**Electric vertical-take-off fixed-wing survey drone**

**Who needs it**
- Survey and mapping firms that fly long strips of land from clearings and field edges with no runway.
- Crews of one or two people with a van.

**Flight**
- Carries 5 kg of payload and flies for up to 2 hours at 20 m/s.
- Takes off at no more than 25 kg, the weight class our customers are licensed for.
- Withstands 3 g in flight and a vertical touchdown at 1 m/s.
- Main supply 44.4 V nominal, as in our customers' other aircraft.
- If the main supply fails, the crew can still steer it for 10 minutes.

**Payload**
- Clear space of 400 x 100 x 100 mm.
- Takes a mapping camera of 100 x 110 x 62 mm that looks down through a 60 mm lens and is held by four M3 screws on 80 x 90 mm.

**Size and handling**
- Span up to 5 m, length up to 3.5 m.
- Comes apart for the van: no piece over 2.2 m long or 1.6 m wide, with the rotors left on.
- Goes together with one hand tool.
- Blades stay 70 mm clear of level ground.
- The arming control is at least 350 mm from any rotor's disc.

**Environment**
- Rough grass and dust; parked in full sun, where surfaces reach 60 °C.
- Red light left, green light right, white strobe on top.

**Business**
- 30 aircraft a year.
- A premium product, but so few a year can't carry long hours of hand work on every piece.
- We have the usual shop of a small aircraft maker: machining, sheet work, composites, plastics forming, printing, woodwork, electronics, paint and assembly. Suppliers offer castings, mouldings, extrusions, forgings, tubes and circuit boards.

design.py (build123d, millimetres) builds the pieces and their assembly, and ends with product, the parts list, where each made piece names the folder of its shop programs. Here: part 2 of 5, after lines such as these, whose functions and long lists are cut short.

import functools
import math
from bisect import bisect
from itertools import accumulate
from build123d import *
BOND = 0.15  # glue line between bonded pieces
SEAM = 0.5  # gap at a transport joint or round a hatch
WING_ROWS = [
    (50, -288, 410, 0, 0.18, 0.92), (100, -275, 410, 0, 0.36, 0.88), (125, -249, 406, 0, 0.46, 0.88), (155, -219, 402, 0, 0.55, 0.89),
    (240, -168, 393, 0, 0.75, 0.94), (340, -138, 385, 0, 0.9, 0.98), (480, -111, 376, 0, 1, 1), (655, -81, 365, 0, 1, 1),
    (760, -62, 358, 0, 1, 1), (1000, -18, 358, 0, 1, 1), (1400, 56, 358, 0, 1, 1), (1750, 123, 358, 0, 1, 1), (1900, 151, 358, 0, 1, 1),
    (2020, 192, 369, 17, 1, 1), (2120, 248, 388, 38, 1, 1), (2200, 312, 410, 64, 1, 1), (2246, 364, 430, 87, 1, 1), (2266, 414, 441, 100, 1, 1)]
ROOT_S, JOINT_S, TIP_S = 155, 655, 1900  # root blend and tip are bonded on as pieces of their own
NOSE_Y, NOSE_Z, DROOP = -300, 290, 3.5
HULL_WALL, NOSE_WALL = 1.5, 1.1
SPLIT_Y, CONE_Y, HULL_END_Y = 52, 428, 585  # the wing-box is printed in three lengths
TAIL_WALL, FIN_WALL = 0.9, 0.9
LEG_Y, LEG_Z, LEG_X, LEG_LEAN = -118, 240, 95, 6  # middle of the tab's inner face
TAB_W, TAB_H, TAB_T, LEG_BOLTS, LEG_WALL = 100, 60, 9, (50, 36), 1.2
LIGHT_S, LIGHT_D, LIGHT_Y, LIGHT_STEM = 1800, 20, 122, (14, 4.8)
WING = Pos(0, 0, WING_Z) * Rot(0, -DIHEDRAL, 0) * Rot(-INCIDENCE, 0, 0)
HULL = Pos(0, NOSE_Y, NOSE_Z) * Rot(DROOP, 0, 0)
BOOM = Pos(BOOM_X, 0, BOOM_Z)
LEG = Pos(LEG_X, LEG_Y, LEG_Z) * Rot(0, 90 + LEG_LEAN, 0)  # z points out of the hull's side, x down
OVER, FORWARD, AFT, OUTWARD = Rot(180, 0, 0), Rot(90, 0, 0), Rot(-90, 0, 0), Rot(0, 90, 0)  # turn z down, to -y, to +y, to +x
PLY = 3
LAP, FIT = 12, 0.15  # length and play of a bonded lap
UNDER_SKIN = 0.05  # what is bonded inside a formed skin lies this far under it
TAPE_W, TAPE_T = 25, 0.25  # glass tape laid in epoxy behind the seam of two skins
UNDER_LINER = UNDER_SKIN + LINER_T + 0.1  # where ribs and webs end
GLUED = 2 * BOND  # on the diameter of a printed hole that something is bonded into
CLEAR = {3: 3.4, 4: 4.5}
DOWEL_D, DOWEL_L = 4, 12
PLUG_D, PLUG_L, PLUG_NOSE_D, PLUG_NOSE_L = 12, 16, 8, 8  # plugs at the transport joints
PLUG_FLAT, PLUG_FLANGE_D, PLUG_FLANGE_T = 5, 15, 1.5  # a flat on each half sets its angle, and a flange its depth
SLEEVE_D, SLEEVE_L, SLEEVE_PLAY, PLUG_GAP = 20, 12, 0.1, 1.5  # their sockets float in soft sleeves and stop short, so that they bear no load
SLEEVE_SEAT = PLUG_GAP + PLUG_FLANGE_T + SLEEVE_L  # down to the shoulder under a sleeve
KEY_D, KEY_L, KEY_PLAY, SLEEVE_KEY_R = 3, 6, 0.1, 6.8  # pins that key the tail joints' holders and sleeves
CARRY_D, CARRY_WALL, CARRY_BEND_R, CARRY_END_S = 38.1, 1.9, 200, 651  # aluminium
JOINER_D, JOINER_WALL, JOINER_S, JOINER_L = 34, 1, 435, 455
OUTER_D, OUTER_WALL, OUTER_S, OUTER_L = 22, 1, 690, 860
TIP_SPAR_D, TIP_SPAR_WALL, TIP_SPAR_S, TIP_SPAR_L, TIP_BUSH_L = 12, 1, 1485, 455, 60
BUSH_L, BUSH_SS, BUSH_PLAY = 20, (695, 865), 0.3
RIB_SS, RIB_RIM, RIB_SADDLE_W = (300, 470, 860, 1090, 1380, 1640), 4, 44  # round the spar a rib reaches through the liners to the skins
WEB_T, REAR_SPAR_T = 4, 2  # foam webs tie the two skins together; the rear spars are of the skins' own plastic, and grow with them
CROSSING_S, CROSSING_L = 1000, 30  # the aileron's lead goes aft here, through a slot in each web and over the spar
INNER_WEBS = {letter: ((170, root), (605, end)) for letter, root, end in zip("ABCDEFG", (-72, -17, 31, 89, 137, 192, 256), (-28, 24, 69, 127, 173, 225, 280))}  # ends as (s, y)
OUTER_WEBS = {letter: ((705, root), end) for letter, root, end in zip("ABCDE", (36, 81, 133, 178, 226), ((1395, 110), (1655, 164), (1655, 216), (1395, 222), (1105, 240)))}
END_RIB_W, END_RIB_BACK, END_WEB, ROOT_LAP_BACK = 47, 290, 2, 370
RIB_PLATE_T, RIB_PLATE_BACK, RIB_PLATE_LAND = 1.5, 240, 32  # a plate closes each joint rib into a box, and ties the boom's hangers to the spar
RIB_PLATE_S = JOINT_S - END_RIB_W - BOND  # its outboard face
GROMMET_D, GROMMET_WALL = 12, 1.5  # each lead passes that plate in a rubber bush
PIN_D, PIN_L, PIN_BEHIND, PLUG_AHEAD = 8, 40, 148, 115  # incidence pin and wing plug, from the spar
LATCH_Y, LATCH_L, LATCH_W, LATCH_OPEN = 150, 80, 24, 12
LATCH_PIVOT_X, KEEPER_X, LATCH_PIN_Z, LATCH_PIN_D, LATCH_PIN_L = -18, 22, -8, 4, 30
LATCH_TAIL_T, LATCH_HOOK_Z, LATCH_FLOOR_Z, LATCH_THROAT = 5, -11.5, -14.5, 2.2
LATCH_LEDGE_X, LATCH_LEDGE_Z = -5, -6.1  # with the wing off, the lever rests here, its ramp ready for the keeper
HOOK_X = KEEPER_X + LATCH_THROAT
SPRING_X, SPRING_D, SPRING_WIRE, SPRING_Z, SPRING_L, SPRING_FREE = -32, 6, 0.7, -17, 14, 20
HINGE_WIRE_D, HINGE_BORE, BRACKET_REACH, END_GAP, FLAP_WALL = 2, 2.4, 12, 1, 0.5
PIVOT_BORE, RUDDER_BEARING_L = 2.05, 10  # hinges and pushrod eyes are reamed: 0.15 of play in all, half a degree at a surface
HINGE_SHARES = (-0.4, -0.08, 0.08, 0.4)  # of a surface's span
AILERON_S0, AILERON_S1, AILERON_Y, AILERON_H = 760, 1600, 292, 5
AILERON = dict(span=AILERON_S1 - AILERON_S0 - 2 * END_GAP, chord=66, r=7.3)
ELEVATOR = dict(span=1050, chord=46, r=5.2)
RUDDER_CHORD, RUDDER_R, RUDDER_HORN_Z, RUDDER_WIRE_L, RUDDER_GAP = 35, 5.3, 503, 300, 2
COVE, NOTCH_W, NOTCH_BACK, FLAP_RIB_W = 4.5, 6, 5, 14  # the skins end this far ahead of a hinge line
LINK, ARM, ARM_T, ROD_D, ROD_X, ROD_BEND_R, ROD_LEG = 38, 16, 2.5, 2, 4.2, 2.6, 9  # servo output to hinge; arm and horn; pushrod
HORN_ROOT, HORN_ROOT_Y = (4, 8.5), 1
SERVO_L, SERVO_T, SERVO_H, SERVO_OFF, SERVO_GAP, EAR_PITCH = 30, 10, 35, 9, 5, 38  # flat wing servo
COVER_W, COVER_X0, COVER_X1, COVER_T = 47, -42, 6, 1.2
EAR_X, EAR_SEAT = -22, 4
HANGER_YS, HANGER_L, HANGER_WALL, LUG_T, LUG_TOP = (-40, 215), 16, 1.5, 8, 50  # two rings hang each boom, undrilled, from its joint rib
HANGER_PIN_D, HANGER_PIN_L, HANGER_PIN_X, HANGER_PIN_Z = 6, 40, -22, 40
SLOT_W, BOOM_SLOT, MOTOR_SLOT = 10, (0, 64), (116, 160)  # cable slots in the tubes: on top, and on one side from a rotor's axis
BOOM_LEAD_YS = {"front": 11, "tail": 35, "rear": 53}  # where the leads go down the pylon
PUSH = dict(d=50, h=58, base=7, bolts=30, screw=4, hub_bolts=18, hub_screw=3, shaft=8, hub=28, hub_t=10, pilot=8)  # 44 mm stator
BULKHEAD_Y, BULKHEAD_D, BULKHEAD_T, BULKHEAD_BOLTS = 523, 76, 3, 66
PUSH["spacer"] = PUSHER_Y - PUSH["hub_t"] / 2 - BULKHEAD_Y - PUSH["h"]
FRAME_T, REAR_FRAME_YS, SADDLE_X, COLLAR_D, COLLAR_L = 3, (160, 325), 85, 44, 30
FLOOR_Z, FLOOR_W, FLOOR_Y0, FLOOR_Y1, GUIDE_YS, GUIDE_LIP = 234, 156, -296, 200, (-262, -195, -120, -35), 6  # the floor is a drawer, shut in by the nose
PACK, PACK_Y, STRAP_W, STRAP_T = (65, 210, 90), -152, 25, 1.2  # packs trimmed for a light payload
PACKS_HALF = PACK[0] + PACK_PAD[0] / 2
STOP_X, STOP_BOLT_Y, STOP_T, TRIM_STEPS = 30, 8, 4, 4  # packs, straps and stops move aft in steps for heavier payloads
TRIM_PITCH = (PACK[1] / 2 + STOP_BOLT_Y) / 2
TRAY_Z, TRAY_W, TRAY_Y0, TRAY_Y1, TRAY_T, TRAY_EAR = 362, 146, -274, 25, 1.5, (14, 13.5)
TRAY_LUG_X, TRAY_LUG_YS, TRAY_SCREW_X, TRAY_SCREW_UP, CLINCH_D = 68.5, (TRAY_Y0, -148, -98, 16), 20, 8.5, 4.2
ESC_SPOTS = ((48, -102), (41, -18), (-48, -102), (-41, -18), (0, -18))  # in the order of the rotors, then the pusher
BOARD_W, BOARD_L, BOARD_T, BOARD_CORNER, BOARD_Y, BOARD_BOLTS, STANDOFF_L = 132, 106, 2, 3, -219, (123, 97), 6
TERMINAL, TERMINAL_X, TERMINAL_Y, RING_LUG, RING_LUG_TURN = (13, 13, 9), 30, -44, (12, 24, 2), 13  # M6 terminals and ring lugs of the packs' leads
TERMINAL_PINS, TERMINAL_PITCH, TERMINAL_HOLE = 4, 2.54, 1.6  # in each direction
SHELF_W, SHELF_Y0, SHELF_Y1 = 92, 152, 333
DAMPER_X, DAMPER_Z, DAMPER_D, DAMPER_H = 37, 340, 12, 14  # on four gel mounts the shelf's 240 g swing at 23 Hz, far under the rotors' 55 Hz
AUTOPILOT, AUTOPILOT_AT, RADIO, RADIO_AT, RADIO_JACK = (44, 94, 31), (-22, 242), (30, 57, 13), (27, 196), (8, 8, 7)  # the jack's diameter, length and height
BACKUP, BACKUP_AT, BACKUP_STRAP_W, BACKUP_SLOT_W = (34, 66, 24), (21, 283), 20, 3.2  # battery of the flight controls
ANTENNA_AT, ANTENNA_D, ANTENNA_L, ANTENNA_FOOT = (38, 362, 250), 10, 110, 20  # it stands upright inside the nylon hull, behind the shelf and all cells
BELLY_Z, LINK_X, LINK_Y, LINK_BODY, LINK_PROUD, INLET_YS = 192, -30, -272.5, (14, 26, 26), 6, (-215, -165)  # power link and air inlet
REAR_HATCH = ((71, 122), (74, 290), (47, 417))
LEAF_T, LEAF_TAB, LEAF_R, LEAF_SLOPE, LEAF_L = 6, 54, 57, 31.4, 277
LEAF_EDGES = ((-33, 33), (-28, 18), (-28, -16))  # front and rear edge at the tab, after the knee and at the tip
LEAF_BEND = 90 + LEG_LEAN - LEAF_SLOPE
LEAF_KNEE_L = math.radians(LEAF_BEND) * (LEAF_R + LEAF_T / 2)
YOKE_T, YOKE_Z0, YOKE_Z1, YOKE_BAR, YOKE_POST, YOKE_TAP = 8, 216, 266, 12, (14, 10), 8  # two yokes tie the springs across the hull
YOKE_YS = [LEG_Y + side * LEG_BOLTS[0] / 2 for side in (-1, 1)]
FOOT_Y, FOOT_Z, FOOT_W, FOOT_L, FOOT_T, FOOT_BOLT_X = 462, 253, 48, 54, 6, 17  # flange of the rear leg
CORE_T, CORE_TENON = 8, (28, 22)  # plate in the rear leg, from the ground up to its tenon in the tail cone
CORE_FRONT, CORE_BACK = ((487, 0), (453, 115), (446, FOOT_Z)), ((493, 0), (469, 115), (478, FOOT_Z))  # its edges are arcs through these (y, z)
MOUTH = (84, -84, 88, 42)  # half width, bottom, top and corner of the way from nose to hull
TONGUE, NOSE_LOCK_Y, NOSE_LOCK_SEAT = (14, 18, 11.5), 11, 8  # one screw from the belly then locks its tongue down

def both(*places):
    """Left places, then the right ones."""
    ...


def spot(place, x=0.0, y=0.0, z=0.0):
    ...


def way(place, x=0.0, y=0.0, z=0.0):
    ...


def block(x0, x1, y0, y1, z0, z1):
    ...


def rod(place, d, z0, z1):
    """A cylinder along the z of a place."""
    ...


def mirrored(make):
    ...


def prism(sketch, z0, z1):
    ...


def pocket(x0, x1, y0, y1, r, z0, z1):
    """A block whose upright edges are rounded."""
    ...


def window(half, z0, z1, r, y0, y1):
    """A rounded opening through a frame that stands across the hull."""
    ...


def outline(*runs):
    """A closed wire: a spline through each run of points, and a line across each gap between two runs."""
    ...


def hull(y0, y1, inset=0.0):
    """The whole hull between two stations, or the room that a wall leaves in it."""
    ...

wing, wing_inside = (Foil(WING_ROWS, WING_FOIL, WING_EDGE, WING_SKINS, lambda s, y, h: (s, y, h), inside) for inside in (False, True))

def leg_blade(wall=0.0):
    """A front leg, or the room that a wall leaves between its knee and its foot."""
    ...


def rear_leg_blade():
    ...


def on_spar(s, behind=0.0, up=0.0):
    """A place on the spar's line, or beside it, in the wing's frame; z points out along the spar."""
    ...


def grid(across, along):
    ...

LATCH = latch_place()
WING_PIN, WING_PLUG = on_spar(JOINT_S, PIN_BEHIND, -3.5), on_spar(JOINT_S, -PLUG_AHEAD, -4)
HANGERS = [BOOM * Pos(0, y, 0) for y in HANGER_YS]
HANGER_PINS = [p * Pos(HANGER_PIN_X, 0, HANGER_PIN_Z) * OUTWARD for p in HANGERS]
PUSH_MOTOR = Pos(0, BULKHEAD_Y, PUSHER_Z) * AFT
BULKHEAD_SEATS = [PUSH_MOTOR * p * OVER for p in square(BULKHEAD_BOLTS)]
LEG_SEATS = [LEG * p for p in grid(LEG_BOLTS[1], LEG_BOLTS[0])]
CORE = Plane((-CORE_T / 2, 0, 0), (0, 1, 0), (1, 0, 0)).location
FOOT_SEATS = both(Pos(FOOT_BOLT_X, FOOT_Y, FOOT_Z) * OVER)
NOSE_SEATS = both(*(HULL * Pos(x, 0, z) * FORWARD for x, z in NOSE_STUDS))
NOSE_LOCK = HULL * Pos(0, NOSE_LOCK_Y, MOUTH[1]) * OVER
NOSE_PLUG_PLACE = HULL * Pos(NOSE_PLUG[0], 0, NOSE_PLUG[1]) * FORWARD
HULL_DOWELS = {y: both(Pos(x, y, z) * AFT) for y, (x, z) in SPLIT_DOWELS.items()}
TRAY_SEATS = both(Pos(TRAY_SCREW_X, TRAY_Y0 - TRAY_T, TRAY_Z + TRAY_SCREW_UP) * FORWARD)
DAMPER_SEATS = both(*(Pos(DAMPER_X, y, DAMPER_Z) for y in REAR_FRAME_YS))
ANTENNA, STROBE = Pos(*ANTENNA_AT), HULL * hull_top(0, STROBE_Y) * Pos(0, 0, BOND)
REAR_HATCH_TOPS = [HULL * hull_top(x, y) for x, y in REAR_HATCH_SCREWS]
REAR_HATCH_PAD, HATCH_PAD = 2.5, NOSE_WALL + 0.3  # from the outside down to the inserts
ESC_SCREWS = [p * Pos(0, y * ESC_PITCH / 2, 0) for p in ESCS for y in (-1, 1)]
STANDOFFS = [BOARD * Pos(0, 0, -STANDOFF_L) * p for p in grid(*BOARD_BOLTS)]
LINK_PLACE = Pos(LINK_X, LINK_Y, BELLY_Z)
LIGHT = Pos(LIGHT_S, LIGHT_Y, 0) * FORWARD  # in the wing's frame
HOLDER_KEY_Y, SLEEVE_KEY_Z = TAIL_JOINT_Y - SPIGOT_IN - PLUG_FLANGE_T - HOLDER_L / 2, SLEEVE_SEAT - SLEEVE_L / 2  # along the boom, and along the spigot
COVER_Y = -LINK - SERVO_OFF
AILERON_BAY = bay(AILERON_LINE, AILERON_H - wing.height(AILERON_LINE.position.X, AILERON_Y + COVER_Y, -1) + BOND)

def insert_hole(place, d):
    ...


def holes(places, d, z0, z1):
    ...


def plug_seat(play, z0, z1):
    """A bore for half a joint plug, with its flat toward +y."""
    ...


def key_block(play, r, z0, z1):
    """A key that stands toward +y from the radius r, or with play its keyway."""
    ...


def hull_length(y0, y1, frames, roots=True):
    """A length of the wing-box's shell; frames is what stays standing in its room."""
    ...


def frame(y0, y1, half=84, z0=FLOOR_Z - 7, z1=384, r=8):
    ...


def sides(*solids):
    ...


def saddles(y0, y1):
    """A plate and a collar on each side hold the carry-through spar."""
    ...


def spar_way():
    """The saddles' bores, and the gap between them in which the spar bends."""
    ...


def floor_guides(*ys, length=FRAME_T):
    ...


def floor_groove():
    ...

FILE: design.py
def make_hull_front():
    half, low, high, corner = MOUTH
    groove, (wide, long, _) = block(0, TRAY_W / 2 + 0.4, -300, 40, TRAY_Z - 0.1, TRAY_Z + TRAY_T + 0.4), LINK_BODY
    frames = [HULL * block(-110, 110, -2, 4, -110, 110).cut(window(half, low, high, corner, -3, 5)), *holes(NOSE_SEATS, 11, -12, 1), rod(NOSE_LOCK, TONGUE[0] + 2, 0, 20),
              rod(NOSE_PLUG_PLACE, PLUG_D + 6, -12, 1), NOSE_PLUG_PLACE * block(-6, 6, -40, 0, -12, 1), *(p * block(-4.5, 4.5, -4.5, 40, -9, 0) for p in TRAY_SEATS),
              *(frame(y - FRAME_T / 2, y + FRAME_T / 2) for y in YOKE_YS), rod(STROBE, LIGHT_D, -LIGHT_STEM[1], 1),
              frame(SPLIT_Y - FRAME_T, SPLIT_Y + 1, z1=345), *holes(HULL_DOWELS[SPLIT_Y], 9, -9, 1), *saddles(SPLIT_Y - 34, SPLIT_Y + 1), *floor_guides(*GUIDE_YS, SPLIT_Y - FRAME_T),
              *sides(*(block(TRAY_LUG_X, 105 if y == TRAY_Y0 else SADDLE_X + 2, y, y + 10, TRAY_Z - 4, TRAY_Z + 5).cut(groove) for y in TRAY_LUG_YS)),
              *sides(LEG * block(-TAB_H / 2 - 2.5, TAB_H / 2, -TAB_W / 2 - 2.5, TAB_W / 2 + 2.5, -FRAME_T, 12))]
    with BuildPart() as front:
        add(hull_length(NOSE_Y - 20, SPLIT_Y - BOND / 2, frames))
        add(sides(LEG * pocket(-TAB_H / 2, TAB_H / 2 - 1, -TAB_W / 2, TAB_W / 2, 4, -FRAME_T, 0)))  # seats of the legs
        add(LINK_PLACE * pocket(-wide / 2 - 2, wide / 2 + 2, -long / 2 - 2, long / 2 + 2, 2, 0, 12))  # collar of the power link's socket
        add(sides(LEG * block(-TAB_H / 2 - 0.4, TAB_H, -TAB_W / 2 - 0.4, TAB_W / 2 + 0.4, 0, 20)), mode=Mode.SUBTRACT)
        add([floor_groove(), *(block(-110, 110, y - YOKE_T / 2 - BOND, y + YOKE_T / 2 + BOND, YOKE_Z0 - BOND, YOKE_Z1 + BOND) for y in YOKE_YS)], mode=Mode.SUBTRACT)
        add([*spar_way(), *(insert_hole(p, 4) for p in NOSE_SEATS), *(insert_hole(p, 3) for p in TRAY_SEATS), rod(NOSE_LOCK, CLEAR[4], -1, 20), rod(NOSE_LOCK, 8.2, NOSE_LOCK_SEAT, 21),
             *holes(HULL_DOWELS[SPLIT_Y], DOWEL_D + GLUED, -DOWEL_L / 2 - 0.5, 1), rod(NOSE_PLUG_PLACE, PLUG_D + GLUED, -20, 1), rod(STROBE, LIGHT_STEM[0] + GLUED, -10, 1),
             LINK_PLACE * block(-wide / 2 - BOND, wide / 2 + BOND, -long / 2 - BOND, long / 2 + BOND, -5, 20),
             *(pocket(x - 4, x + 4, *INLET_YS, 3.9, BELLY_Z - 5, BELLY_Z + 15) for x in (-42, -21, 0, 21, 42))], mode=Mode.SUBTRACT)
    return front.part


def rear_hatch_plan(grow):
    with BuildSketch() as plan:
        Polygon(*REAR_HATCH, *[(-x, y) for x, y in REAR_HATCH[::-1]], align=None)
        fillet(plan.vertices().group_by(Axis.Y)[1], 300)
        fillet(plan.vertices().group_by(Axis.Y)[0] + plan.vertices().group_by(Axis.Y)[-1], 32)
        if grow:
            offset(amount=grow)
    return prism(plan.sketch, 352, 430)


def under_rear_hatch(inset):
    return HULL * hull(400, 735, inset)


def make_hull_rear():
    front, back = REAR_FRAME_YS
    frames = [frame(SPLIT_Y - 1, SPLIT_Y + FRAME_T, z1=345), frame(CONE_Y - FRAME_T, CONE_Y + 1, 56, 272, 368, 30), *holes(HULL_DOWELS[SPLIT_Y], 9, -1, 9),
              *holes(HULL_DOWELS[CONE_Y], 9, -9, 1), *saddles(SPLIT_Y - 1, SPLIT_Y + 34), *floor_guides(SPLIT_Y, front - FRAME_T / 2), *floor_guides(FLOOR_Y1 - 6, length=10),
              frame(front - FRAME_T / 2, front + FRAME_T / 2, 82, z1=DAMPER_Z - 9).cut(block(-120, 120, 0, 400, DAMPER_Z - 1, 460)),
              block(-104, 104, back - FRAME_T / 2, back + FRAME_T / 2, DAMPER_Z - 12, DAMPER_Z - 1), *holes(DAMPER_SEATS, 9, -9, 0),
              rear_hatch_plan(4).cut(under_rear_hatch(2 * HULL_WALL + FIT)), *holes(REAR_HATCH_TOPS, 11, -REAR_HATCH_PAD - 9, 0), rod(ANTENNA, ANTENNA_D + 4, -20, ANTENNA_FOOT)]
    with BuildPart() as rear:
        add(hull_length(SPLIT_Y + BOND / 2, CONE_Y - BOND / 2, frames))
        add(rear_hatch_plan(SEAM).cut(under_rear_hatch(HULL_WALL + FIT)), mode=Mode.SUBTRACT)  # recessed lip
        add(rear_hatch_plan(-12).cut(*holes(REAR_HATCH_TOPS, 11.2, -20, 5)), mode=Mode.SUBTRACT)
        add(holes(REAR_HATCH_TOPS, 9.6, -REAR_HATCH_PAD, 2), mode=Mode.SUBTRACT)
        add([rod(ANTENNA, ANTENNA_D + GLUED, 0, ANTENNA_FOOT + 1), ANTENNA * block(-2, 2, -ANTENNA_D, 0, 2, ANTENNA_FOOT + 1)], mode=Mode.SUBTRACT)  # the antenna's socket, slit for its lead
        add([*spar_way(), floor_groove(), *(insert_hole(p * Pos(0, 0, -REAR_HATCH_PAD), 3) for p in REAR_HATCH_TOPS), *(insert_hole(p, 3) for p in DAMPER_SEATS),
             *holes(HULL_DOWELS[SPLIT_Y], DOWEL_D + GLUED, -1, DOWEL_L / 2 + 0.5), *holes(HULL_DOWELS[CONE_Y], DOWEL_D + GLUED, -DOWEL_L / 2 - 0.5, 1)], mode=Mode.SUBTRACT)
    return rear.part


def make_rear_hatch():
    with BuildPart() as hatch:
        add(rear_hatch_plan(0))
        add(HULL * hull(405, 730), mode=Mode.INTERSECT)
        add(under_rear_hatch(HULL_WALL).cut(*holes(REAR_HATCH_TOPS, 9, -REAR_HATCH_PAD, 0)), mode=Mode.SUBTRACT)
        add(holes(REAR_HATCH_TOPS, 6.2, -0.5, 1) + holes(REAR_HATCH_TOPS, CLEAR[3], -5, 1), mode=Mode.SUBTRACT)
    return hatch.part


def make_tail_cone():
    seat = block(-70, 70, BULKHEAD_Y, BULKHEAD_Y + FRAME_T, 250, 400).cut(rod(PUSH_MOTOR, PUSH["d"] + 8, -1, 5))
    pad = pocket(-FOOT_W / 2, FOOT_W / 2, FOOT_Y - FOOT_L / 2, FOOT_Y + FOOT_L / 2, 10, FOOT_Z, FOOT_Z + 17)
    hoop = block(-90, 90, FOOT_Y - FRAME_T / 2, FOOT_Y + FRAME_T / 2, 240, 400).cut(rod(PUSH_MOTOR, BULKHEAD_D + 18, -80, 0))  # spreads the rear leg's load
    mortise = block(-CORE_T / 2 - BOND, CORE_T / 2 + BOND, FOOT_Y - CORE_TENON[0] / 2 - BOND, FOOT_Y + CORE_TENON[0] / 2 + BOND, FOOT_Z - 1, FOOT_Z + CORE_TENON[1] + 0.5)
    with BuildPart() as cone:
        add(hull_length(CONE_Y + BOND / 2, HULL_END_Y, [frame(CONE_Y - 1, CONE_Y + FRAME_T, 56, 272, 368, 30), *holes(HULL_DOWELS[CONE_Y], 9, -1, 9), seat, hoop,
                                                   *holes(BULKHEAD_SEATS, 8, -9, 0)], roots=False))
        add([pad, pocket(-CORE_T / 2 - 7, CORE_T / 2 + 7, FOOT_Y - CORE_TENON[0] / 2 - 6, FOOT_Y + CORE_TENON[0] / 2 + 6, 6, FOOT_Z + 1, FOOT_Z + CORE_TENON[1] + 3)])
        add([*(insert_hole(p, 3) for p in BULKHEAD_SEATS), *(insert_hole(p, 4) for p in FOOT_SEATS), mortise,
             *holes(HULL_DOWELS[CONE_Y], DOWEL_D + GLUED, -1, DOWEL_L / 2 + 0.5)], mode=Mode.SUBTRACT)
    return cone.part


def leaf_plan(part):
    """The flat spring's tab (0), knee (1) or blade (2); x runs down the leg from the middle of the tab."""
    xs = list(accumulate((-LEAF_TAB / 2, LEAF_TAB, LEAF_KNEE_L, LEAF_L)))[part:]
    start, end = (LEAF_EDGES[0], *LEAF_EDGES)[part:part + 2]
    with BuildSketch() as plan:
        Polygon((xs[0], start[0]), (xs[1], end[0]), (xs[1], end[1]), (xs[0], start[1]), align=None)
        if part == 0:
            fillet(plan.vertices().group_by(Axis.X)[0], 4)
            with Locations(*grid(*LEG_BOLTS[::-1])):
                Circle(CLEAR[4] / 2, mode=Mode.SUBTRACT)
            with Locations((-6, 0)):
                RectangleRounded(26, 28, 9, mode=Mode.SUBTRACT)
        if part == 2:
            fillet(plan.vertices().group_by(Axis.X)[-1], 3)
    return plan.sketch


def round_the_knee(share):
    return Pos(LEAF_TAB / 2, 0, LEAF_T + LEAF_R) * Rot(0, -LEAF_BEND * share, 0) * Pos(0, 0, -LEAF_T - LEAF_R)


LEAF_BLADE = round_the_knee(1) * Pos(-LEAF_TAB / 2 - LEAF_KNEE_L, 0, 0)


def make_left_leg_spring():
    """In the leg's frame."""
    sections = []
    for share in (k / 6 for k in range(7)):
        front, rear = (a + (b - a) * share for a, b in zip(*LEAF_EDGES[:2]))
        sections.append(Wire.make_polygon([spot(round_the_knee(share), 0, y, z) for y, z in ((front, 0), (rear, 0), (rear, LEAF_T), (front, LEAF_T))]))
    with BuildPart() as spring:
        extrude(leaf_plan(0), LEAF_T)
        add(Solid.make_loft(sections))
        extrude(LEAF_BLADE * leaf_plan(2), LEAF_T)
    return spring.part


def make_right_leg_spring():
    return mirrored(make_left_leg_spring)


def leaf_way():
    """The room through which the spring is pushed into its fairing, tip first."""
    side, top, knee_end = lambda place, z: tuple(spot(place, z=z))[::2], LEAF_T + BOND, round_the_knee(1)
    with BuildSketch(Plane.XZ.offset(-LEAF_EDGES[0][1] - BOND)) as channel:
        with BuildLine():
            ThreePointArc(*(side(round_the_knee(share), top) for share in (0, 0.5, 1)))
            Polyline(side(knee_end, top), side(knee_end, -15), (side(knee_end, -15)[0], -15), (-LEAF_TAB / 2 - 11, -15), (-LEAF_TAB / 2 - 0.5, top), (LEAF_TAB / 2, top))
        make_face()
    with BuildSketch() as sheath:
        add(leaf_plan(2))
        offset(amount=BOND)
    return [LEG * Solid.extrude(channel.sketch.face(), (0, -2 * (LEAF_EDGES[0][1] + BOND), 0)), LEG * LEAF_BLADE * prism(sheath.sketch, -BOND, top)]


def make_left_leg():
    with BuildPart() as leg:
        add(LEG * pocket(-TAB_H / 2, TAB_H / 2, -TAB_W / 2, TAB_W / 2, 4, 0, TAB_T))
        add(leg_blade())
        add(leg_blade(LEG_WALL), mode=Mode.SUBTRACT)
        add(LEG * block(-TAB_H, TAB_H / 2 + 2, -TAB_W, TAB_W, -10, 0), mode=Mode.SUBTRACT)
        add(leaf_way() + holes(LEG_SEATS, 8.2, 0, 20), mode=Mode.SUBTRACT)
    return leg.part


def make_right_leg():
    return mirrored(make_left_leg)


YOKE = FORWARD * Pos(0, 0, -YOKE_T / 2)
YOKE_SEATS = [(Pos(0, LEG_Y, 0) * YOKE).inverse() * p for p in both(*(LEG * Pos(side * LEG_BOLTS[1] / 2, 0, 0) for side in (-1, 1)))]


def yoke_plan():
    outer, bar = lambda z: LEG_X + (z - LEG_Z) * math.tan(math.radians(LEG_LEAN)), YOKE_Z0 + YOKE_BAR
    half = [(outer(YOKE_Z0), YOKE_Z0), (outer(YOKE_Z1), YOKE_Z1), (outer(YOKE_Z1) - YOKE_POST[1], YOKE_Z1), (outer(bar) - YOKE_POST[0], bar)]
    with BuildSketch() as plan:
        Polygon(*half, *[(-x, y) for x, y in half[::-1]], align=None)
        fillet(plan.vertices().group_by(Axis.Y)[1], 5)
    return plan.sketch


def make_leg_yoke():
    with BuildPart() as yoke:
        extrude(yoke_plan(), YOKE_T)
        add(holes(YOKE_SEATS, 4, -YOKE_TAP, 1) + holes(YOKE_SEATS, 3.3, -YOKE_TAP - 4, 0), mode=Mode.SUBTRACT)
    return yoke.part


def core_plan():
    """Side view of the plate in the rear leg: x aft, y up."""
    with BuildSketch() as plan:
        with BuildLine():
            ThreePointArc(*CORE_FRONT)
            ThreePointArc(*CORE_BACK)
            Line(CORE_FRONT[0], CORE_BACK[0])
            Line(CORE_FRONT[-1], CORE_BACK[-1])
        make_face()
        with Locations((FOOT_Y, FOOT_Z)):
            Rectangle(*CORE_TENON, align=(Align.CENTER, Align.MIN))
        chamfer(plan.vertices().group_by(Axis.Y)[-1], 1)
    return plan.sketch


def make_rear_leg():
    with BuildPart() as leg:
        add(rear_leg_blade())
        with BuildSketch(Plane.XY.offset(FOOT_Z)):
            with Locations((0, FOOT_Y)):
                RectangleRounded(FOOT_W, FOOT_L, 10)
                with GridLocations(2 * FOOT_BOLT_X, 0, 2, 1):
                    Circle(CLEAR[4] / 2, mode=Mode.SUBTRACT)
        extrude(amount=-FOOT_T)
        with BuildSketch(Plane(CORE).offset(-BOND)):
            add(core_plan())
            offset(amount=BOND, kind=Kind.INTERSECTION)
        extrude(amount=CORE_T + 2 * BOND, mode=Mode.SUBTRACT)
    return leg.part


def make_rear_leg_core():
    with BuildPart() as core:
        extrude(core_plan(), CORE_T)
    return core.part


def make_battery_floor():
    with BuildPart() as floor:
        with BuildSketch():
            with Locations((0, (FLOOR_Y0 + FLOOR_Y1) / 2)):
                RectangleRounded(FLOOR_W, FLOOR_Y1 - FLOOR_Y0, 3)
            with Locations((0, PACK_Y + TRIM_STEPS * TRIM_PITCH / 2)):
                with GridLocations(2 * PACKS_HALF + STRAP_T + 0.2, TRIM_PITCH, 2, TRIM_STEPS + 4):
                    SlotOverall(STRAP_W + 5, 3.2, rotation=90, mode=Mode.SUBTRACT)
                with GridLocations(0, TRIM_PITCH, 1, TRIM_STEPS + 4):
                    SlotOverall(96, 26, mode=Mode.SUBTRACT)  # cooling air rises through these
                with GridLocations(2 * STOP_X, TRIM_PITCH, 2, TRIM_STEPS + 5):
                    Circle(CLEAR[3] / 2, mode=Mode.SUBTRACT)
            with Locations((0, FLOOR_Y0 + 12)):
                SlotOverall(40, 12, mode=Mode.SUBTRACT)  # to pull it by
        extrude(amount=PLY)
    return floor.part


def make_battery_stop():
    with BuildPart() as stop:
        with BuildSketch(Plane.YZ):
            Polygon((0.2, 0), (16, 0), (16, 12), (4, 28), (0.2, 28), align=None)
        extrude(amount=STOP_X + 8, both=True)
        add(block(-STOP_X - 5, STOP_X + 5, 3.2, 20, STOP_T, 30), mode=Mode.SUBTRACT)
        add(pocket(-PACKS_HALF - 3.3, PACKS_HALF + 3.3, -6.5, 3.2, 1, 0, 12).cut(pocket(-PACKS_HALF - 0.3, PACKS_HALF + 0.3, -20, 0.2, 2, -1, 13)))  # cheeks for the packs' corners
        add(holes(both(Pos(STOP_X, STOP_BOLT_Y, 0)), CLEAR[3], -1, 10), mode=Mode.SUBTRACT)
    return stop.part


def tray_plan():
    """The flat part of the power tray, with its openings and the holes for its clinched nuts and standoffs."""
    with BuildSketch() as plan:
        with Locations((0, (TRAY_Y0 + TRAY_Y1) / 2)):
            Rectangle(TRAY_W, TRAY_Y1 - TRAY_Y0)
        fillet(plan.vertices().group_by(Axis.Y)[-1], 5)
        with Locations(*[(p.position.X, p.position.Y) for p in STANDOFFS + ESC_SCREWS]):
            Circle(CLINCH_D / 2, mode=Mode.SUBTRACT)
        with Locations((0, BOARD_Y)):
            RectangleRounded(BOARD_BOLTS[0] - 16, BOARD_BOLTS[1] - 10, 10, mode=Mode.SUBTRACT)
        with Locations((0, ESC_SPOTS[0][1] - 10)):
            RectangleRounded(56, 90, 10, mode=Mode.SUBTRACT)
    return plan.sketch


def make_power_tray():
    wide, high = TRAY_EAR
    with BuildPart() as tray:
        extrude(tray_plan(), TRAY_T)
        with BuildSketch(*(Plane.YZ.offset(side * TRAY_SCREW_X - wide / 2) for side in (-1, 1))):  # two ears, folded up at a radius of one thickness
            with Locations((TRAY_Y0, 2 * TRAY_T)):
                Circle(2 * TRAY_T)
                Circle(TRAY_T, mode=Mode.SUBTRACT)
                Rectangle(10, 10, align=(Align.MAX, Align.MAX), mode=Mode.INTERSECT)
            with Locations((TRAY_Y0 - TRAY_T, 2 * TRAY_T)):
                Rectangle(TRAY_T, high - 2 * TRAY_T, align=(Align.MAX, Align.MIN))
        extrude(amount=wide)
        add(holes([Pos(0, 0, -TRAY_Z) * p for p in TRAY_SEATS], CLEAR[3], -1, 5), mode=Mode.SUBTRACT)
    return tray.part


def make_power_board():
    with BuildPart() as board:
        with BuildSketch():
            RectangleRounded(BOARD_W, BOARD_L, BOARD_CORNER)
            with Locations(*grid(*BOARD_BOLTS)):
                Circle(1.6, mode=Mode.SUBTRACT)
            with Locations((TERMINAL_X, TERMINAL_Y), (-TERMINAL_X, TERMINAL_Y)):
                with GridLocations(TERMINAL_PITCH, TERMINAL_PITCH, TERMINAL_PINS, TERMINAL_PINS):
                    Circle(TERMINAL_HOLE / 2, mode=Mode.SUBTRACT)
        extrude(amount=BOARD_T)
    return board.part


def unit_bolts(size):
    """The two tapped holes under a bought box."""
    return [Pos(0, y * (size[1] / 2 - 8), 0) for y in (-1, 1)]


AVIONICS_BOLTS = [Pos(*at, 0) * p for size, at in ((AUTOPILOT, AUTOPILOT_AT), (RADIO, RADIO_AT)) for p in unit_bolts(size)]


def make_avionics_shelf():
    with BuildPart() as shelf:
        with BuildSketch():
            with Locations((0, (SHELF_Y0 + SHELF_Y1) / 2)):
                RectangleRounded(SHELF_W, SHELF_Y1 - SHELF_Y0, 8)
            with Locations(*[(p.position.X, p.position.Y) for p in DAMPER_SEATS + AVIONICS_BOLTS]):
                Circle(CLEAR[3] / 2, mode=Mode.SUBTRACT)
            with Locations((0, SHELF_Y0 + 20), (0, SHELF_Y1 - 20)):
                SlotOverall(40, 20, mode=Mode.SUBTRACT)
            with Locations(BACKUP_AT):
                with GridLocations(BACKUP[0] + 0.1 + BACKUP_SLOT_W, 0, 2, 1):  # the strap is drawn tight round the land between its slots
                    Rectangle(BACKUP_SLOT_W, BACKUP_STRAP_W + 0.2, mode=Mode.SUBTRACT)
        extrude(amount=PLY)
    return shelf.part


# ---------------------------------------------------------------- spars and ribs
def carry_path():
    """Right end, apex and left end of the carry-through spar's axis, and the angle of its bend."""
    start, end = (WING * on_spar(0)).position, (WING * on_spar(CARRY_END_S)).position
    apex, other = start + (end - start) * (start.X / (start.X - end.X)), Vector(-end.X, end.Y, end.Z)
    return other, apex, end, (apex - other).get_angle(end - apex)


def make_carry_through_spar():
    first, apex, last, _ = carry_path()
    with BuildPart() as spar:
        with BuildLine() as path:
            FilletPolyline(first, apex, last, radius=CARRY_BEND_R)
        with BuildSketch(Plane(first, z_dir=apex - first)):
            Circle(CARRY_D / 2)
            Circle(CARRY_D / 2 - CARRY_WALL, mode=Mode.SUBTRACT)
        sweep(path=path.wire())
    return spar.part

def tube(d, wall, length):
    with BuildPart() as piece:
        with BuildSketch():
            Circle(d / 2)
            Circle(d / 2 - wall, mode=Mode.SUBTRACT)
        extrude(amount=length)
    return piece.part


def turned(profile):
    """A piece revolved about z from (diameter, z) corners."""
    with BuildPart() as piece:
        with BuildSketch(Plane.XZ):
            Polygon(*[(d / 2, z) for d, z in profile], align=None)
        revolve(axis=Axis.Z)
    return piece.part


def sleeve(d, bore, length):
    return turned([(bore, 0), (d - 1, 0), (d, 0.5), (d, length - 0.5), (d - 1, length), (bore + 0.6, length), (bore, length - 0.3)])


def make_wing_joiner():
    return tube(JOINER_D, JOINER_WALL, JOINER_L)


def make_outer_spar():
    return tube(OUTER_D, OUTER_WALL, OUTER_L)


def make_spar_bush():
    return sleeve(JOINER_D - 2 * JOINER_WALL - BUSH_PLAY, OUTER_D + BUSH_PLAY, BUSH_L)


def make_tip_spar():
    return tube(TIP_SPAR_D, TIP_SPAR_WALL, TIP_SPAR_L)


def make_tip_spar_bush():
    return sleeve(OUTER_D - 2 * OUTER_WALL - GLUED, TIP_SPAR_D + GLUED, TIP_BUSH_L)


REAR_SPAR_Y = AILERON_Y - BRACKET_REACH  # its aft face
RIB_NOSE, LINER_BACK = 13, REAR_SPAR_Y - REAR_SPAR_T - 0.2  # ribs and liners begin behind the seam's tape, and in the outer wing end at the rear spar


def web_y(web, s):
    (s0, y0), (s1, y1) = web
    return y0 + (y1 - y0) * (s - s0) / (s1 - s0)


def spar_in_rib(s):
    return on_spar(s - PLY / 2).position


def wing_profile(s, inset, front, back):
    """The room under the skins: x aft, y up."""
    return Face(outline(*(wing_inside.run(s, side, inset, front, back)[::side] for side in (1, -1))))


def wing_rib(s):
    """A plain rib, drawn at its outboard face: x aft, y up. It is notched from above for the webs, and has a window in each bay between them."""
    spar, bore = spar_in_rib(s), CARRY_D if s < JOINT_S else JOINER_D if s < JOINER_S + JOINER_L else OUTER_D if s < OUTER_S + OUTER_L else TIP_SPAR_D
    lead, back = wing.edges(s)[0], wing_inside.closes(s, UNDER_LINER + 2) if s < JOINT_S else LINER_BACK
    webs = [web_y(web, s - PLY / 2) for web in (*INNER_WEBS.values(), *OUTER_WEBS.values()) if web[0][0] < s < web[1][0]]
    bays = [lead + RIB_NOSE, *webs, min(back, wing_inside.closes(s, UNDER_LINER + RIB_RIM))]
    reach = lambda y: max(wing_inside.height(s, y, 1, UNDER_LINER + RIB_RIM + 2) - wing.middle(s, y), 0.25)
    with BuildPart() as rib:
        with BuildSketch():
            add(wing_profile(s, UNDER_SKIN, RIB_NOSE, back))
            with Locations((spar.Y, 0)):
                Rectangle(RIB_SADDLE_W, 100, mode=Mode.INTERSECT)
            add(wing_profile(s, UNDER_LINER, RIB_NOSE, back))
            with Locations((spar.Y, spar.Z)):
                Circle(bore / 2 + 0.3, mode=Mode.SUBTRACT)
            with Locations(*[(y, wing.middle(s, y) - 0.2) for y in webs]):
                Rectangle(WEB_T + 0.7, 40, align=(Align.CENTER, Align.MIN), mode=Mode.SUBTRACT)
            for front, rear in zip(bays, bays[1:]):
                if not front < spar.Y < rear:
                    with BuildSketch(mode=Mode.SUBTRACT):
                        Polygon(*[(y, wing.middle(s, y) + side * reach(y)) for side in (-1, 1) for y in (front + 9, rear - 9)[::-side]], align=None)
                        offset(amount=2)
        extrude(amount=PLY)
    return rib.part


def wing_web(web):
    """x runs along it from its inboard end, y up. It is notched from below for the ribs."""
    (s0, y0), (s1, y1) = web
    length = math.hypot(s1 - s0, y1 - y0)
    at, along = lambda x: (s0 + (s1 - s0) * x / length, y0 + (y1 - y0) * x / length), lambda s: (s - s0) * length / (s1 - s0)
    edge = lambda x, side: side * min(side * wing_inside.height(at(x)[0], at(x)[1] + face, side, UNDER_LINER) for face in (-WEB_T / 2, WEB_T / 2))
    with BuildPart() as piece:
        with BuildSketch():
            add(Face(outline(*([(length * k / 16, edge(length * k / 16, side)) for k in range(17)][::side] for side in (1, -1)))))
            with Locations(*[(x, wing.middle(*at(x)) + 0.2) for x in (along(s - PLY / 2) for s in RIB_SS if s0 < s < s1)]):
                Rectangle(PLY + 0.8, 40, align=(Align.CENTER, Align.MAX), mode=Mode.SUBTRACT)
            if s0 < CROSSING_S < s1:
                x = along(CROSSING_S)
                with Locations((x, wing.middle(*at(x)))):
                    SlotOverall(CROSSING_L, math.floor(edge(x, 1) - edge(x, -1) - 2 * RIB_RIM), mode=Mode.SUBTRACT)
        extrude(amount=WEB_T)
    return piece.part


def make_inner_web_a():
    return wing_web(INNER_WEBS["A"])


def make_inner_web_b():
    return wing_web(INNER_WEBS["B"])


def make_inner_web_c():
    return wing_web(INNER_WEBS["C"])


def make_inner_web_d():
    return wing_web(INNER_WEBS["D"])


def make_inner_web_e():
    return wing_web(INNER_WEBS["E"])


def make_inner_web_f():
    return wing_web(INNER_WEBS["F"])


def make_inner_web_g():
    return wing_web(INNER_WEBS["G"])


def make_outer_web_a():
    return wing_web(OUTER_WEBS["A"])


def make_outer_web_b():
    return wing_web(OUTER_WEBS["B"])


def make_outer_web_c():
    return wing_web(OUTER_WEBS["C"])


def make_outer_web_d():
    return wing_web(OUTER_WEBS["D"])


def make_outer_web_e():
    return wing_web(OUTER_WEBS["E"])


def make_wing_rib_a():
    return wing_rib(RIB_SS[0])


def make_wing_rib_b():
    return wing_rib(RIB_SS[1])


def make_wing_rib_c():
    return wing_rib(RIB_SS[2])


def make_wing_rib_d():
    return wing_rib(RIB_SS[3])


def make_wing_rib_e():
    return wing_rib(RIB_SS[4])


def make_wing_rib_f():
    return wing_rib(RIB_SS[5])


def make_rear_spar():
    spans = [JOINT_S + END_RIB_W + 2 + (TIP_S - LAP - JOINT_S - END_RIB_W - 4) * k / 10 for k in range(11)]
    with BuildPart() as spar:
        with BuildSketch():
            Polygon(*[(s, wing_inside.height(s, REAR_SPAR_Y, side, UNDER_SKIN + BOND * (side > 0))) for side in (-1, 1) for s in spans[::-side]], align=None)
        extrude(amount=REAR_SPAR_T)
    return spar.part


def end_rib(side, fittings):
    """The tray on one side of the wing joint (-1 inboard, 1 outboard): a web at the joint, a flange under the skins, and the latch's box."""
    face, far = JOINT_S + side * SEAM / 2, JOINT_S + side * END_RIB_W
    if side < 0:  # a shoulder and a key for the socket's sleeve
        seat, bores = SLEEVE_D, [rod(Pos(), SLEEVE_D + GLUED, -SLEEVE_SEAT, 30).cut(key_block(0, SLEEVE_KEY_R, -30, -SLEEVE_KEY_Z + KEY_L / 2)), rod(Pos(), PLUG_D + 2, -30, -SLEEVE_SEAT)]
    else:  # a counterbore and a flat for the plug
        seat, bores = PLUG_FLANGE_D, [rod(Pos(), PLUG_FLANGE_D + GLUED, -30, PLUG_FLANGE_T), plug_seat(SLEEVE_PLAY, 0, 30)]
    fittings = [*fittings, rod(WING_PIN, PIN_D + 6, -24, 24), rod(WING_PLUG, seat + 5, -SLEEVE_SEAT - 2, 14), LATCH * block(-45, 45, -LATCH_PIN_L / 2, LATCH_PIN_L / 2, SPRING_Z - 2, 5)]
    with BuildPart() as rib:
        add(wing_inside.solid(*sorted((face, far)), UNDER_SKIN, 3, END_RIB_BACK))
        add(wing_inside.solid(*sorted((face + side * END_WEB, far + side)), UNDER_SKIN + 1.1, 8, END_RIB_BACK - 2).cut(*fittings), mode=Mode.SUBTRACT)
        add([*(WING_PLUG * bore for bore in bores), rod(WING_PIN, PIN_D + (0.4 if side < 0 else GLUED), -PIN_L / 2 - 2, PIN_L / 2 + 0.2)], mode=Mode.SUBTRACT)
    return rib.part


def latch_stop_z():
    """Where the lever's tail meets the floor of its box."""
    turn = math.radians(LATCH_OPEN)
    return LATCH_PIN_Z + (-LATCH_L / 2 - LATCH_PIVOT_X) * math.sin(turn) + (-LATCH_TAIL_T - LATCH_PIN_Z) * math.cos(turn)


def latch_pin_place(x):
    return LATCH * Pos(x, -LATCH_PIN_L / 2, LATCH_PIN_Z) * AFT


def lug_room(place, gap, z0, z1):
    return place * block(-LUG_T / 2 - gap, LUG_T / 2 + gap, -HANGER_L / 2 - gap, HANGER_L / 2 + gap, z0, z1)


def make_left_joint_rib():
    hangers, pins, half = [WING.inverse() * p for p in HANGERS], [WING.inverse() * p for p in HANGER_PINS], LATCH_W / 2 + 0.3
    sockets = [*(lug_room(p, 3, 0, 90) for p in hangers), *(p * block(-30, 40, -1.5, 1.5, 0, 90) for p in hangers), *holes(pins, HANGER_PIN_D + 7, -10, 60)]
    spar_y = on_spar(RIB_PLATE_S).position.Y
    land = block(RIB_PLATE_S - 2, RIB_PLATE_S + FRAME_T, spar_y - RIB_PLATE_LAND, spar_y + RIB_PLATE_LAND, -40, 60)  # the plate is bonded to this, the bosses and the flange
    with BuildPart() as rib:
        add(end_rib(-1, [rod(on_spar(JOINT_S), CARRY_D + 5, -50, 5), on_spar(JOINT_S) * block(0, 30, -13, 13, -50, 5), land, *sockets]))
        add([rod(on_spar(0), CARRY_D + GLUED, 0, (on_spar(CARRY_END_S).position - on_spar(0).position).length + 0.3), rod(on_spar(JOINT_S), JOINER_D + 1, -20, 10),
             LATCH * block(-LATCH_L / 2 - 2, LATCH_LEDGE_X, -half, half, latch_stop_z(), 5), LATCH * block(-LATCH_L / 2 + 3, LATCH_LEDGE_X, -half, half, LATCH_FLOOR_Z, 5),
             LATCH * block(LATCH_LEDGE_X - 1, 5, -half, half, LATCH_LEDGE_Z, 5),
             rod(LATCH * Pos(SPRING_X, 0, 0), SPRING_D + 0.8, SPRING_Z, 0), rod(latch_pin_place(LATCH_PIVOT_X), LATCH_PIN_D + GLUED, -1, LATCH_PIN_L + 1),
             *(lug_room(p, BOND, 0, LUG_TOP + BOND) for p in hangers), *holes(pins, HANGER_PIN_D + GLUED, -5, 60),
             WING.inverse() * BOOM * pocket(-30, SLOT_W / 2, *BOOM_SLOT, 4, 0, 34)], mode=Mode.SUBTRACT)
    return rib.part


def make_right_joint_rib():
    return mirrored(make_left_joint_rib)


def in_rib_plate(start, heading):
    """Where a line in the wing's frame crosses the rib plate, as (aft, up)."""
    point = start + heading * ((RIB_PLATE_S - RIB_PLATE_T / 2 - start.X) / heading.X)
    return point.Y, point.Z


GROMMET_SPOTS = [in_rib_plate(WING_PLUG.position, way(WING_PLUG, z=1)),
                 *(in_rib_plate(spot(WING.inverse() * BOOM, 0, y, LUG_TOP + 1), way(WING.inverse(), 1)) for y in BOOM_LEAD_YS.values())]


def make_rib_plate():
    """x aft, y up. The holes have room for the slant at which spar and pins pass."""
    outward, pins = way(WING_PLUG, z=1), [WING.inverse() * p for p in HANGER_PINS]
    latch_way = [in_rib_plate(spot(latch_pin_place(LATCH_PIVOT_X), z=LATCH_PIN_L * k + 2), outward) for k in (1.5, 2)]
    with BuildPart() as plate:
        with BuildSketch():
            add(wing_profile(RIB_PLATE_S, UNDER_SKIN + 0.05, RIB_NOSE, RIB_PLATE_BACK))
            with Locations(in_rib_plate(on_spar(JOINT_S).position, outward)):
                Circle(CARRY_D / 2 + 0.3, mode=Mode.SUBTRACT)
            with Locations(*[in_rib_plate(p.position, way(p, z=1)) for p in pins]):
                Circle(HANGER_PIN_D / 2 + 0.2, mode=Mode.SUBTRACT)
            with Locations(*GROMMET_SPOTS):
                Circle(GROMMET_D / 2, mode=Mode.SUBTRACT)
            SlotCenterPoint(*latch_way, LATCH_PIN_D + 2, mode=Mode.SUBTRACT)  # the latch's pin goes in through this
        extrude(amount=RIB_PLATE_T)
    return plate.part


def make_left_root_rib():
    half = LATCH_W / 2 + 0.3
    with BuildPart() as rib:
        add(end_rib(1, [rod(on_spar(JOINT_S), JOINER_D + 5, -5, 40), on_spar(JOINT_S) * block(-30, 30, -6, 6, -5, 40)]))
        add([rod(on_spar(JOINT_S), JOINER_D + GLUED, -10, 60), LATCH * block(-5, LATCH_L / 2 + 2, -half, half, LATCH_FLOOR_Z, 5),
             rod(latch_pin_place(KEEPER_X), LATCH_PIN_D + GLUED, -1, LATCH_PIN_L + 1)], mode=Mode.SUBTRACT)
    return rib.part


def make_right_root_rib():
    return mirrored(make_left_root_rib)


def latch_profile(throat=LATCH_THROAT):
    """Side view of the rocker: the thumb presses the tail, and the ramp lifts the hook over its keeper as the wing goes home."""
    end, rest = LATCH_L / 2, LATCH_PIN_Z + LATCH_PIN_D / 2
    with BuildSketch() as side:
        Polygon((-end, 0), (-end, -LATCH_TAIL_T), (LATCH_PIVOT_X - 8, -LATCH_TAIL_T), (LATCH_PIVOT_X - 4, LATCH_PIN_Z - 5), (LATCH_PIVOT_X + 4, LATCH_PIN_Z - 5),
                (LATCH_PIVOT_X + 10, rest), (HOOK_X, rest), (HOOK_X, LATCH_HOOK_Z), (HOOK_X + 2.5, LATCH_HOOK_Z), (end, -2.5), (end, 0), align=None)
        corners = [v for v in side.vertices() if -LATCH_TAIL_T + 0.1 > v.Y > rest - 0.1 and v.X > -end + 1]
        fillet([v for v in corners if v.X < 0], 3.5)
        fillet([v for v in side.vertices() if math.hypot(v.X - HOOK_X, v.Y - rest) < 0.1], throat)
        fillet([v for v in side.vertices() if v.Y < LATCH_HOOK_Z - 1], 3)
    return side.sketch


def make_latch_lever():
    with BuildPart() as lever:
        extrude(Plane.XZ * latch_profile(), LATCH_W / 2, both=True)
        add([rod(Pos(LATCH_PIVOT_X, 0, LATCH_PIN_Z) * AFT, LATCH_PIN_D + 0.05, -20, 20), rod(Pos(SPRING_X, 0, 0), SPRING_D + 1, -10, SPRING_Z + SPRING_L)], mode=Mode.SUBTRACT)
    return lever.part


def make_latch_spring():
    return tube(SPRING_D, SPRING_WIRE, SPRING_L)


# ---------------------------------------------------------------- wing skins and tips
def plan_of(place, x0, x1, y0, y1, r):
    """A rounded opening laid out at a place, as the router sees it from above the skin."""
    heading = way(place, 1)
    with BuildSketch() as plan:
        with Locations(Pos(place.position.X, place.position.Y) * Rot(0, 0, math.degrees(math.atan2(heading.Y, heading.X)))):
            with Locations(((x0 + x1) / 2, (y0 + y1) / 2)):
                RectangleRounded(x1 - x0, y1 - y0, r)
    return plan.sketch


def round_plan(x, y, d):
    with BuildSketch() as plan:
        with Locations((x, y)):
            Circle(d / 2)
    return plan.sketch


def servo_openings(frame):
    return {"servo cover": plan_of(frame * Pos(0, COVER_Y, -SERVO_T / 2), COVER_X0 - SEAM, COVER_X1 + SEAM, -COVER_W / 2 - SEAM, COVER_W / 2 + SEAM, 3),
            "notch for the horn": plan_of(frame, -3.5, 3.5, -10, 3, 2)}


def wing_openings(outer, side):
    """What is routed out of a wing skin."""
    latch = {"latch": plan_of(LATCH, -LATCH_L / 2 - 0.6, LATCH_L / 2 + 0.6, -LATCH_W / 2 - 0.6, LATCH_W / 2 + 0.6, 1.6)}
    if outer:
        return {**(latch if side > 0 else servo_openings(AILERON_BAY)), "notch for the light's lead": plan_of(Pos(LIGHT_S, wing.edges(LIGHT_S)[0]), -3.5, 3.5, -6, 4, 2),
                "aileron": plan_of(Pos(0, 0), AILERON_S0, AILERON_S1, AILERON_Y - COVE, AILERON_Y + 82, 1.6)}
    under = lambda y: Pos(spot(WING.inverse() * BOOM, 0, y, 25))
    lugs = {f"{end} hanger": plan_of(under(y), -LUG_T / 2 - 2, LUG_T / 2 + 2, -HANGER_L / 2 - 2, HANGER_L / 2 + 2, 3.2) for end, y in zip(ENDS, HANGER_YS)}
    return latch if side > 0 else {**lugs, "cable slot": plan_of(under(0), -SLOT_W / 2 - 1, SLOT_W / 2 + 1, *BOOM_SLOT, 4)}


ENDS = ("front", "rear")
SKIN_SPANS = {False: (ROOT_S + SEAM / 2, JOINT_S - SEAM / 2), True: (JOINT_S + SEAM / 2, TIP_S - SEAM / 2)}


def routed(blank, openings):
    with BuildPart() as skin:
        add(blank)
        if openings:
            add([prism(plan, -120, 120) for plan in openings], mode=Mode.SUBTRACT)
    return skin.part


@functools.cache
def wing_skin(outer, side):
    return routed(wing.skin(*SKIN_SPANS[outer], side), wing_openings(outer, side).values())


def make_left_inner_upper_skin():
    return wing_skin(False, 1)


def make_left_inner_lower_skin():
    return wing_skin(False, -1)


def make_left_outer_upper_skin():
    return wing_skin(True, 1)


def make_left_outer_lower_skin():
    return wing_skin(True, -1)


def make_right_inner_upper_skin():
    return mirrored(make_left_inner_upper_skin)


def make_right_inner_lower_skin():
    return mirrored(make_left_inner_lower_skin)


def make_right_outer_upper_skin():
    return mirrored(make_left_outer_upper_skin)


def make_right_outer_lower_skin():
    return mirrored(make_left_outer_lower_skin)


@functools.cache
def wing_liner(outer, side):
    """Laid into its skin in epoxy, with a window for each rib's saddle and the servo's frame."""
    s0, s1 = (JOINT_S + END_RIB_W + 2, TIP_S - LAP - 2) if outer else (ROOT_S + LAP + 2, JOINT_S - END_RIB_W - 2)
    windows = [plan_of(Pos(s, spar_in_rib(s).Y), -PLY - 0.5, 0.5, -RIB_SADDLE_W / 2 - 0.5, RIB_SADDLE_W / 2 + 0.5, 0.5) for s in RIB_SS if s0 < s < s1]
    if outer:
        windows.append(plan_of(AILERON_BAY, COVER_X0 - 3.5, COVER_X1 + 3.5, COVER_Y - COVER_W / 2 - 6, 0, 2))
    return routed(wing_inside.liner(s0, s1, side, RIB_NOSE, LINER_BACK if outer else None), windows)


def right_liner(outer, side):
    return mirrored(lambda: wing_liner(outer, side))


def taped(strip):
    with BuildPart() as tape:
        add(strip)
    return tape.part


def make_left_inner_tape():
    return taped(wing.tape(ROOT_S + LAP + 2, JOINT_S - END_RIB_W - 2))


def make_left_outer_tape():
    return taped(wing.tape(JOINT_S + END_RIB_W + 2, LIGHT_S - LIGHT_D / 2))


def make_right_inner_tape():
    return mirrored(make_left_inner_tape)


def make_right_outer_tape():
    return mirrored(make_left_outer_tape)


def make_left_wing_tip():
    socket = [rod(on_spar(TIP_S), TIP_SPAR_D + 4, -20, 42), on_spar(TIP_S) * block(-30, 30, -1, 1, -20, 42)]
    with BuildPart() as tip:
        add(wing.solid(TIP_S, WING_ROWS[-1][0], step=14))
        add(wing_inside.solid(TIP_S - LAP, TIP_S + 3, UNDER_SKIN, 4))
        add(wing_inside.solid(TIP_S - LAP - 1, TIP_S + 5, UNDER_SKIN + 1.1, 8).cut(*socket), mode=Mode.SUBTRACT)
        add(wing.solid(TIP_S + 4, 2200, FIN_WALL, 4, step=14).cut(*socket), mode=Mode.SUBTRACT)
        add(rod(on_spar(TIP_S), TIP_SPAR_D + GLUED, -21, 43), mode=Mode.SUBTRACT)
    return tip.part


def make_right_wing_tip():
    return mirrored(make_left_wing_tip)


def make_left_light_housing():
    with BuildPart() as housing:
        with BuildSketch(Plane(LIGHT * FORWARD)):
            with BuildLine():
                Polyline((0, -48), (0, 0), (LIGHT_D / 2, 0), (LIGHT_D / 2, -14))
                TangentArc((LIGHT_D / 2, -14), (5, -48), tangent=(0, -1))
                Line((5, -48), (0, -48))
            make_face()
        revolve(axis=Axis(LIGHT.position, (0, 1, 0)))
        add(Pos(0, -0.4, 0) * wing.solid(LIGHT_S - 20, LIGHT_S + 20, -BOND / 2, 0.25, 250), mode=Mode.SUBTRACT)
        add([rod(LIGHT, LIGHT_STEM[0] + GLUED, -5, 1), rod(LIGHT, 6, -16, 1), LIGHT * block(-15, 15, -15, 0, -50, -26)], mode=Mode.SUBTRACT)
    return housing.part


def make_right_light_housing():
    return mirrored(make_left_light_housing)


# ---------------------------------------------------------------- control surfaces
def teardrop(r, chord, tail):
    """Round nose of radius r about the hinge, and flat flanks to an edge that is tail thick on each side."""
    turn = math.acos((r - tail) / chord)
    touch = (r * math.cos(turn), r * math.sin(turn))
    with BuildSketch() as section:
        with BuildLine():
            ThreePointArc(touch, (-r, 0), (touch[0], -touch[1]))
            Polyline((touch[0], -touch[1]), *([(chord, -tail), (chord, tail)] if tail else [(chord, 0)]), touch)
        make_face()
    return section.sketch


def flap_openings(span, chord, r):
    return [plan_of(Pos(share * span, 0), -NOTCH_W / 2, NOTCH_W / 2, -r - 5, NOTCH_BACK, 1.6) for share in (0, *HINGE_SHARES)]


def flap_blank(span, chord, r):
    with BuildPart() as skin:
        with BuildSketch(Plane.YZ):
            add(teardrop(r, chord, FLAP_WALL))
            add(teardrop(r - FLAP_WALL, chord, 0), mode=Mode.SUBTRACT)
            Rectangle(3 * chord, chord, align=(Align.CENTER, Align.MIN), mode=Mode.INTERSECT)
        extrude(amount=span / 2, both=True)
    return skin.part


def flap_skin(**flap):
    """One skin serves above and below."""
    return routed(flap_blank(**flap), flap_openings(**flap))


def flap_tape(span, chord, r):
    """Half as wide as the wing's; it backs the nose seam in each long bay between two hinges."""
    with BuildPart() as tape:
        with BuildSketch(Plane.YZ):
            Circle(r - FLAP_WALL - UNDER_SKIN)
            Circle(r - FLAP_WALL - UNDER_SKIN - TAPE_T, mode=Mode.SUBTRACT)
            with Locations((-(r - FLAP_WALL) * math.cos(TAPE_W / 4 / (r - FLAP_WALL)), 0)):
                Rectangle(chord, chord, align=(Align.MIN, Align.CENTER), mode=Mode.SUBTRACT)
        extrude(amount=((HINGE_SHARES[-1] - HINGE_SHARES[-2]) * span - FLAP_RIB_W) / 2 - 1, both=True)
    return tape.part


def horn():
    with BuildPart() as arm:
        for middle, size in (((0, HORN_ROOT_Y, -2.5), HORN_ROOT), ((0, 0, 3 - ARM), (ARM_T, 5.6))):
            with BuildSketch(Plane(middle)):
                Rectangle(*size)
        loft()
        with BuildSketch(Plane.YZ):
            with Locations((0, 3 - ARM)):
                SlotCenterToCenter(6, 5.6, rotation=90)
            with Locations((0, -ARM)):
                Circle(PIVOT_BORE / 2, mode=Mode.SUBTRACT)
        extrude(amount=ARM_T / 2, both=True)
    return arm.part


def flap_rib(kind, span, chord, r):
    """Bonded between the skins: a plain "end", a forked "hinge", or the "horn"."""
    with BuildPart() as rib:
        with BuildSketch(Plane.YZ):
            add(teardrop(r - FLAP_WALL - 0.05, chord - 0.5, 0))
            Rectangle(1.6 * chord, chord, mode=Mode.INTERSECT)
        extrude(amount=2 if kind == "end" else FLAP_RIB_W / 2, both=True)
        if kind == "hinge":
            add(block(-1.8, 1.8, -20, 3.6, -20, 20), mode=Mode.SUBTRACT)
        if kind == "horn":
            add(horn())
        add(rod(OUTWARD, PIVOT_BORE if kind == "hinge" else HINGE_BORE, -20, 20), mode=Mode.SUBTRACT)
    return rib.part


def make_aileron_skin():
    return flap_skin(**AILERON)


def make_aileron_tape():
    return flap_tape(**AILERON)


def make_aileron_end_rib():
    return flap_rib("end", **AILERON)


def make_aileron_hinge_rib():
    return flap_rib("hinge", **AILERON)


def make_aileron_horn_rib():
    return flap_rib("horn", **AILERON)


def make_elevator_skin():
    return flap_skin(**ELEVATOR)


def make_elevator_tape():
    return flap_tape(**ELEVATOR)


def make_elevator_end_rib():
    return flap_rib("end", **ELEVATOR)


def make_elevator_hinge_rib():
    return flap_rib("hinge", **ELEVATOR)


def make_elevator_horn_rib():
    return flap_rib("horn", **ELEVATOR)


def make_hinge_bracket():
    with BuildPart() as bracket:
        with BuildSketch(Plane.YZ):
            Polygon((-BRACKET_REACH + 1, -3.5), (0, -2.2), (0, 2.2), (-BRACKET_REACH + 1, 3.5), align=None)
            Circle(3)
            Circle(HINGE_WIRE_D / 2 + BOND, mode=Mode.SUBTRACT)
        extrude(amount=1.5, both=True)
        add(block(-12, 12, -BRACKET_REACH + 0.1, -BRACKET_REACH + 2, -4.5, 4.5))
    return bracket.part


def wire(length):
    with BuildPart() as piece:
        Cylinder(HINGE_WIRE_D / 2, length, rotation=(0, 90, 0))
    return piece.part


def make_aileron_wire():
    return wire(AILERON["span"])


def make_elevator_wire():
    return wire(ELEVATOR["span"])


def make_rudder_wire():
    return wire(RUDDER_WIRE_L)


def servo_bay(frame, hand=1):
    """The wall round a servo, the pocket in it with the posts for the ears, and the screws' pilot holes."""
    x0, x1 = sorted((hand * (COVER_X0 - SEAM), hand * (COVER_X1 + SEAM)))
    half, ears = COVER_W / 2 + SEAM, [frame * Pos(hand * EAR_X, COVER_Y + y * EAR_PITCH / 2, 0) for y in (-1, 1)]
    wall = frame * pocket(x0 - 2, x1 + 2, COVER_Y - half - 2, COVER_Y + half + 2, 5, -20, 30)
    room = (frame * pocket(x0, x1, COVER_Y - half, COVER_Y + half, 3, -25, 35)).cut(*(p * block(-3.5, 3.5, -3.5 - 4 * (k == 0), 3.5 + 4 * k, 1, 40) for k, p in enumerate(ears)))
    return wall, room, [*holes(ears, 1.8, 0, 6.2), frame * block(*sorted((hand * (COVER_X0 - 6), hand * COVER_X0)), COVER_Y - 8, COVER_Y + 8, -3, 3)]


def servo_frame(foil, frame, inset):
    wall, room, pilots = servo_bay(frame)
    with BuildPart() as piece:
        add(wall)
        add(foil.solid(frame.position.X - 60, frame.position.X + 20, inset, 4), mode=Mode.INTERSECT)
        add([room, *pilots], mode=Mode.SUBTRACT)
    return piece.part


def make_left_servo_frame():
    return servo_frame(wing_inside, AILERON_BAY, UNDER_SKIN)


def make_right_servo_frame():
    return mirrored(make_left_servo_frame)
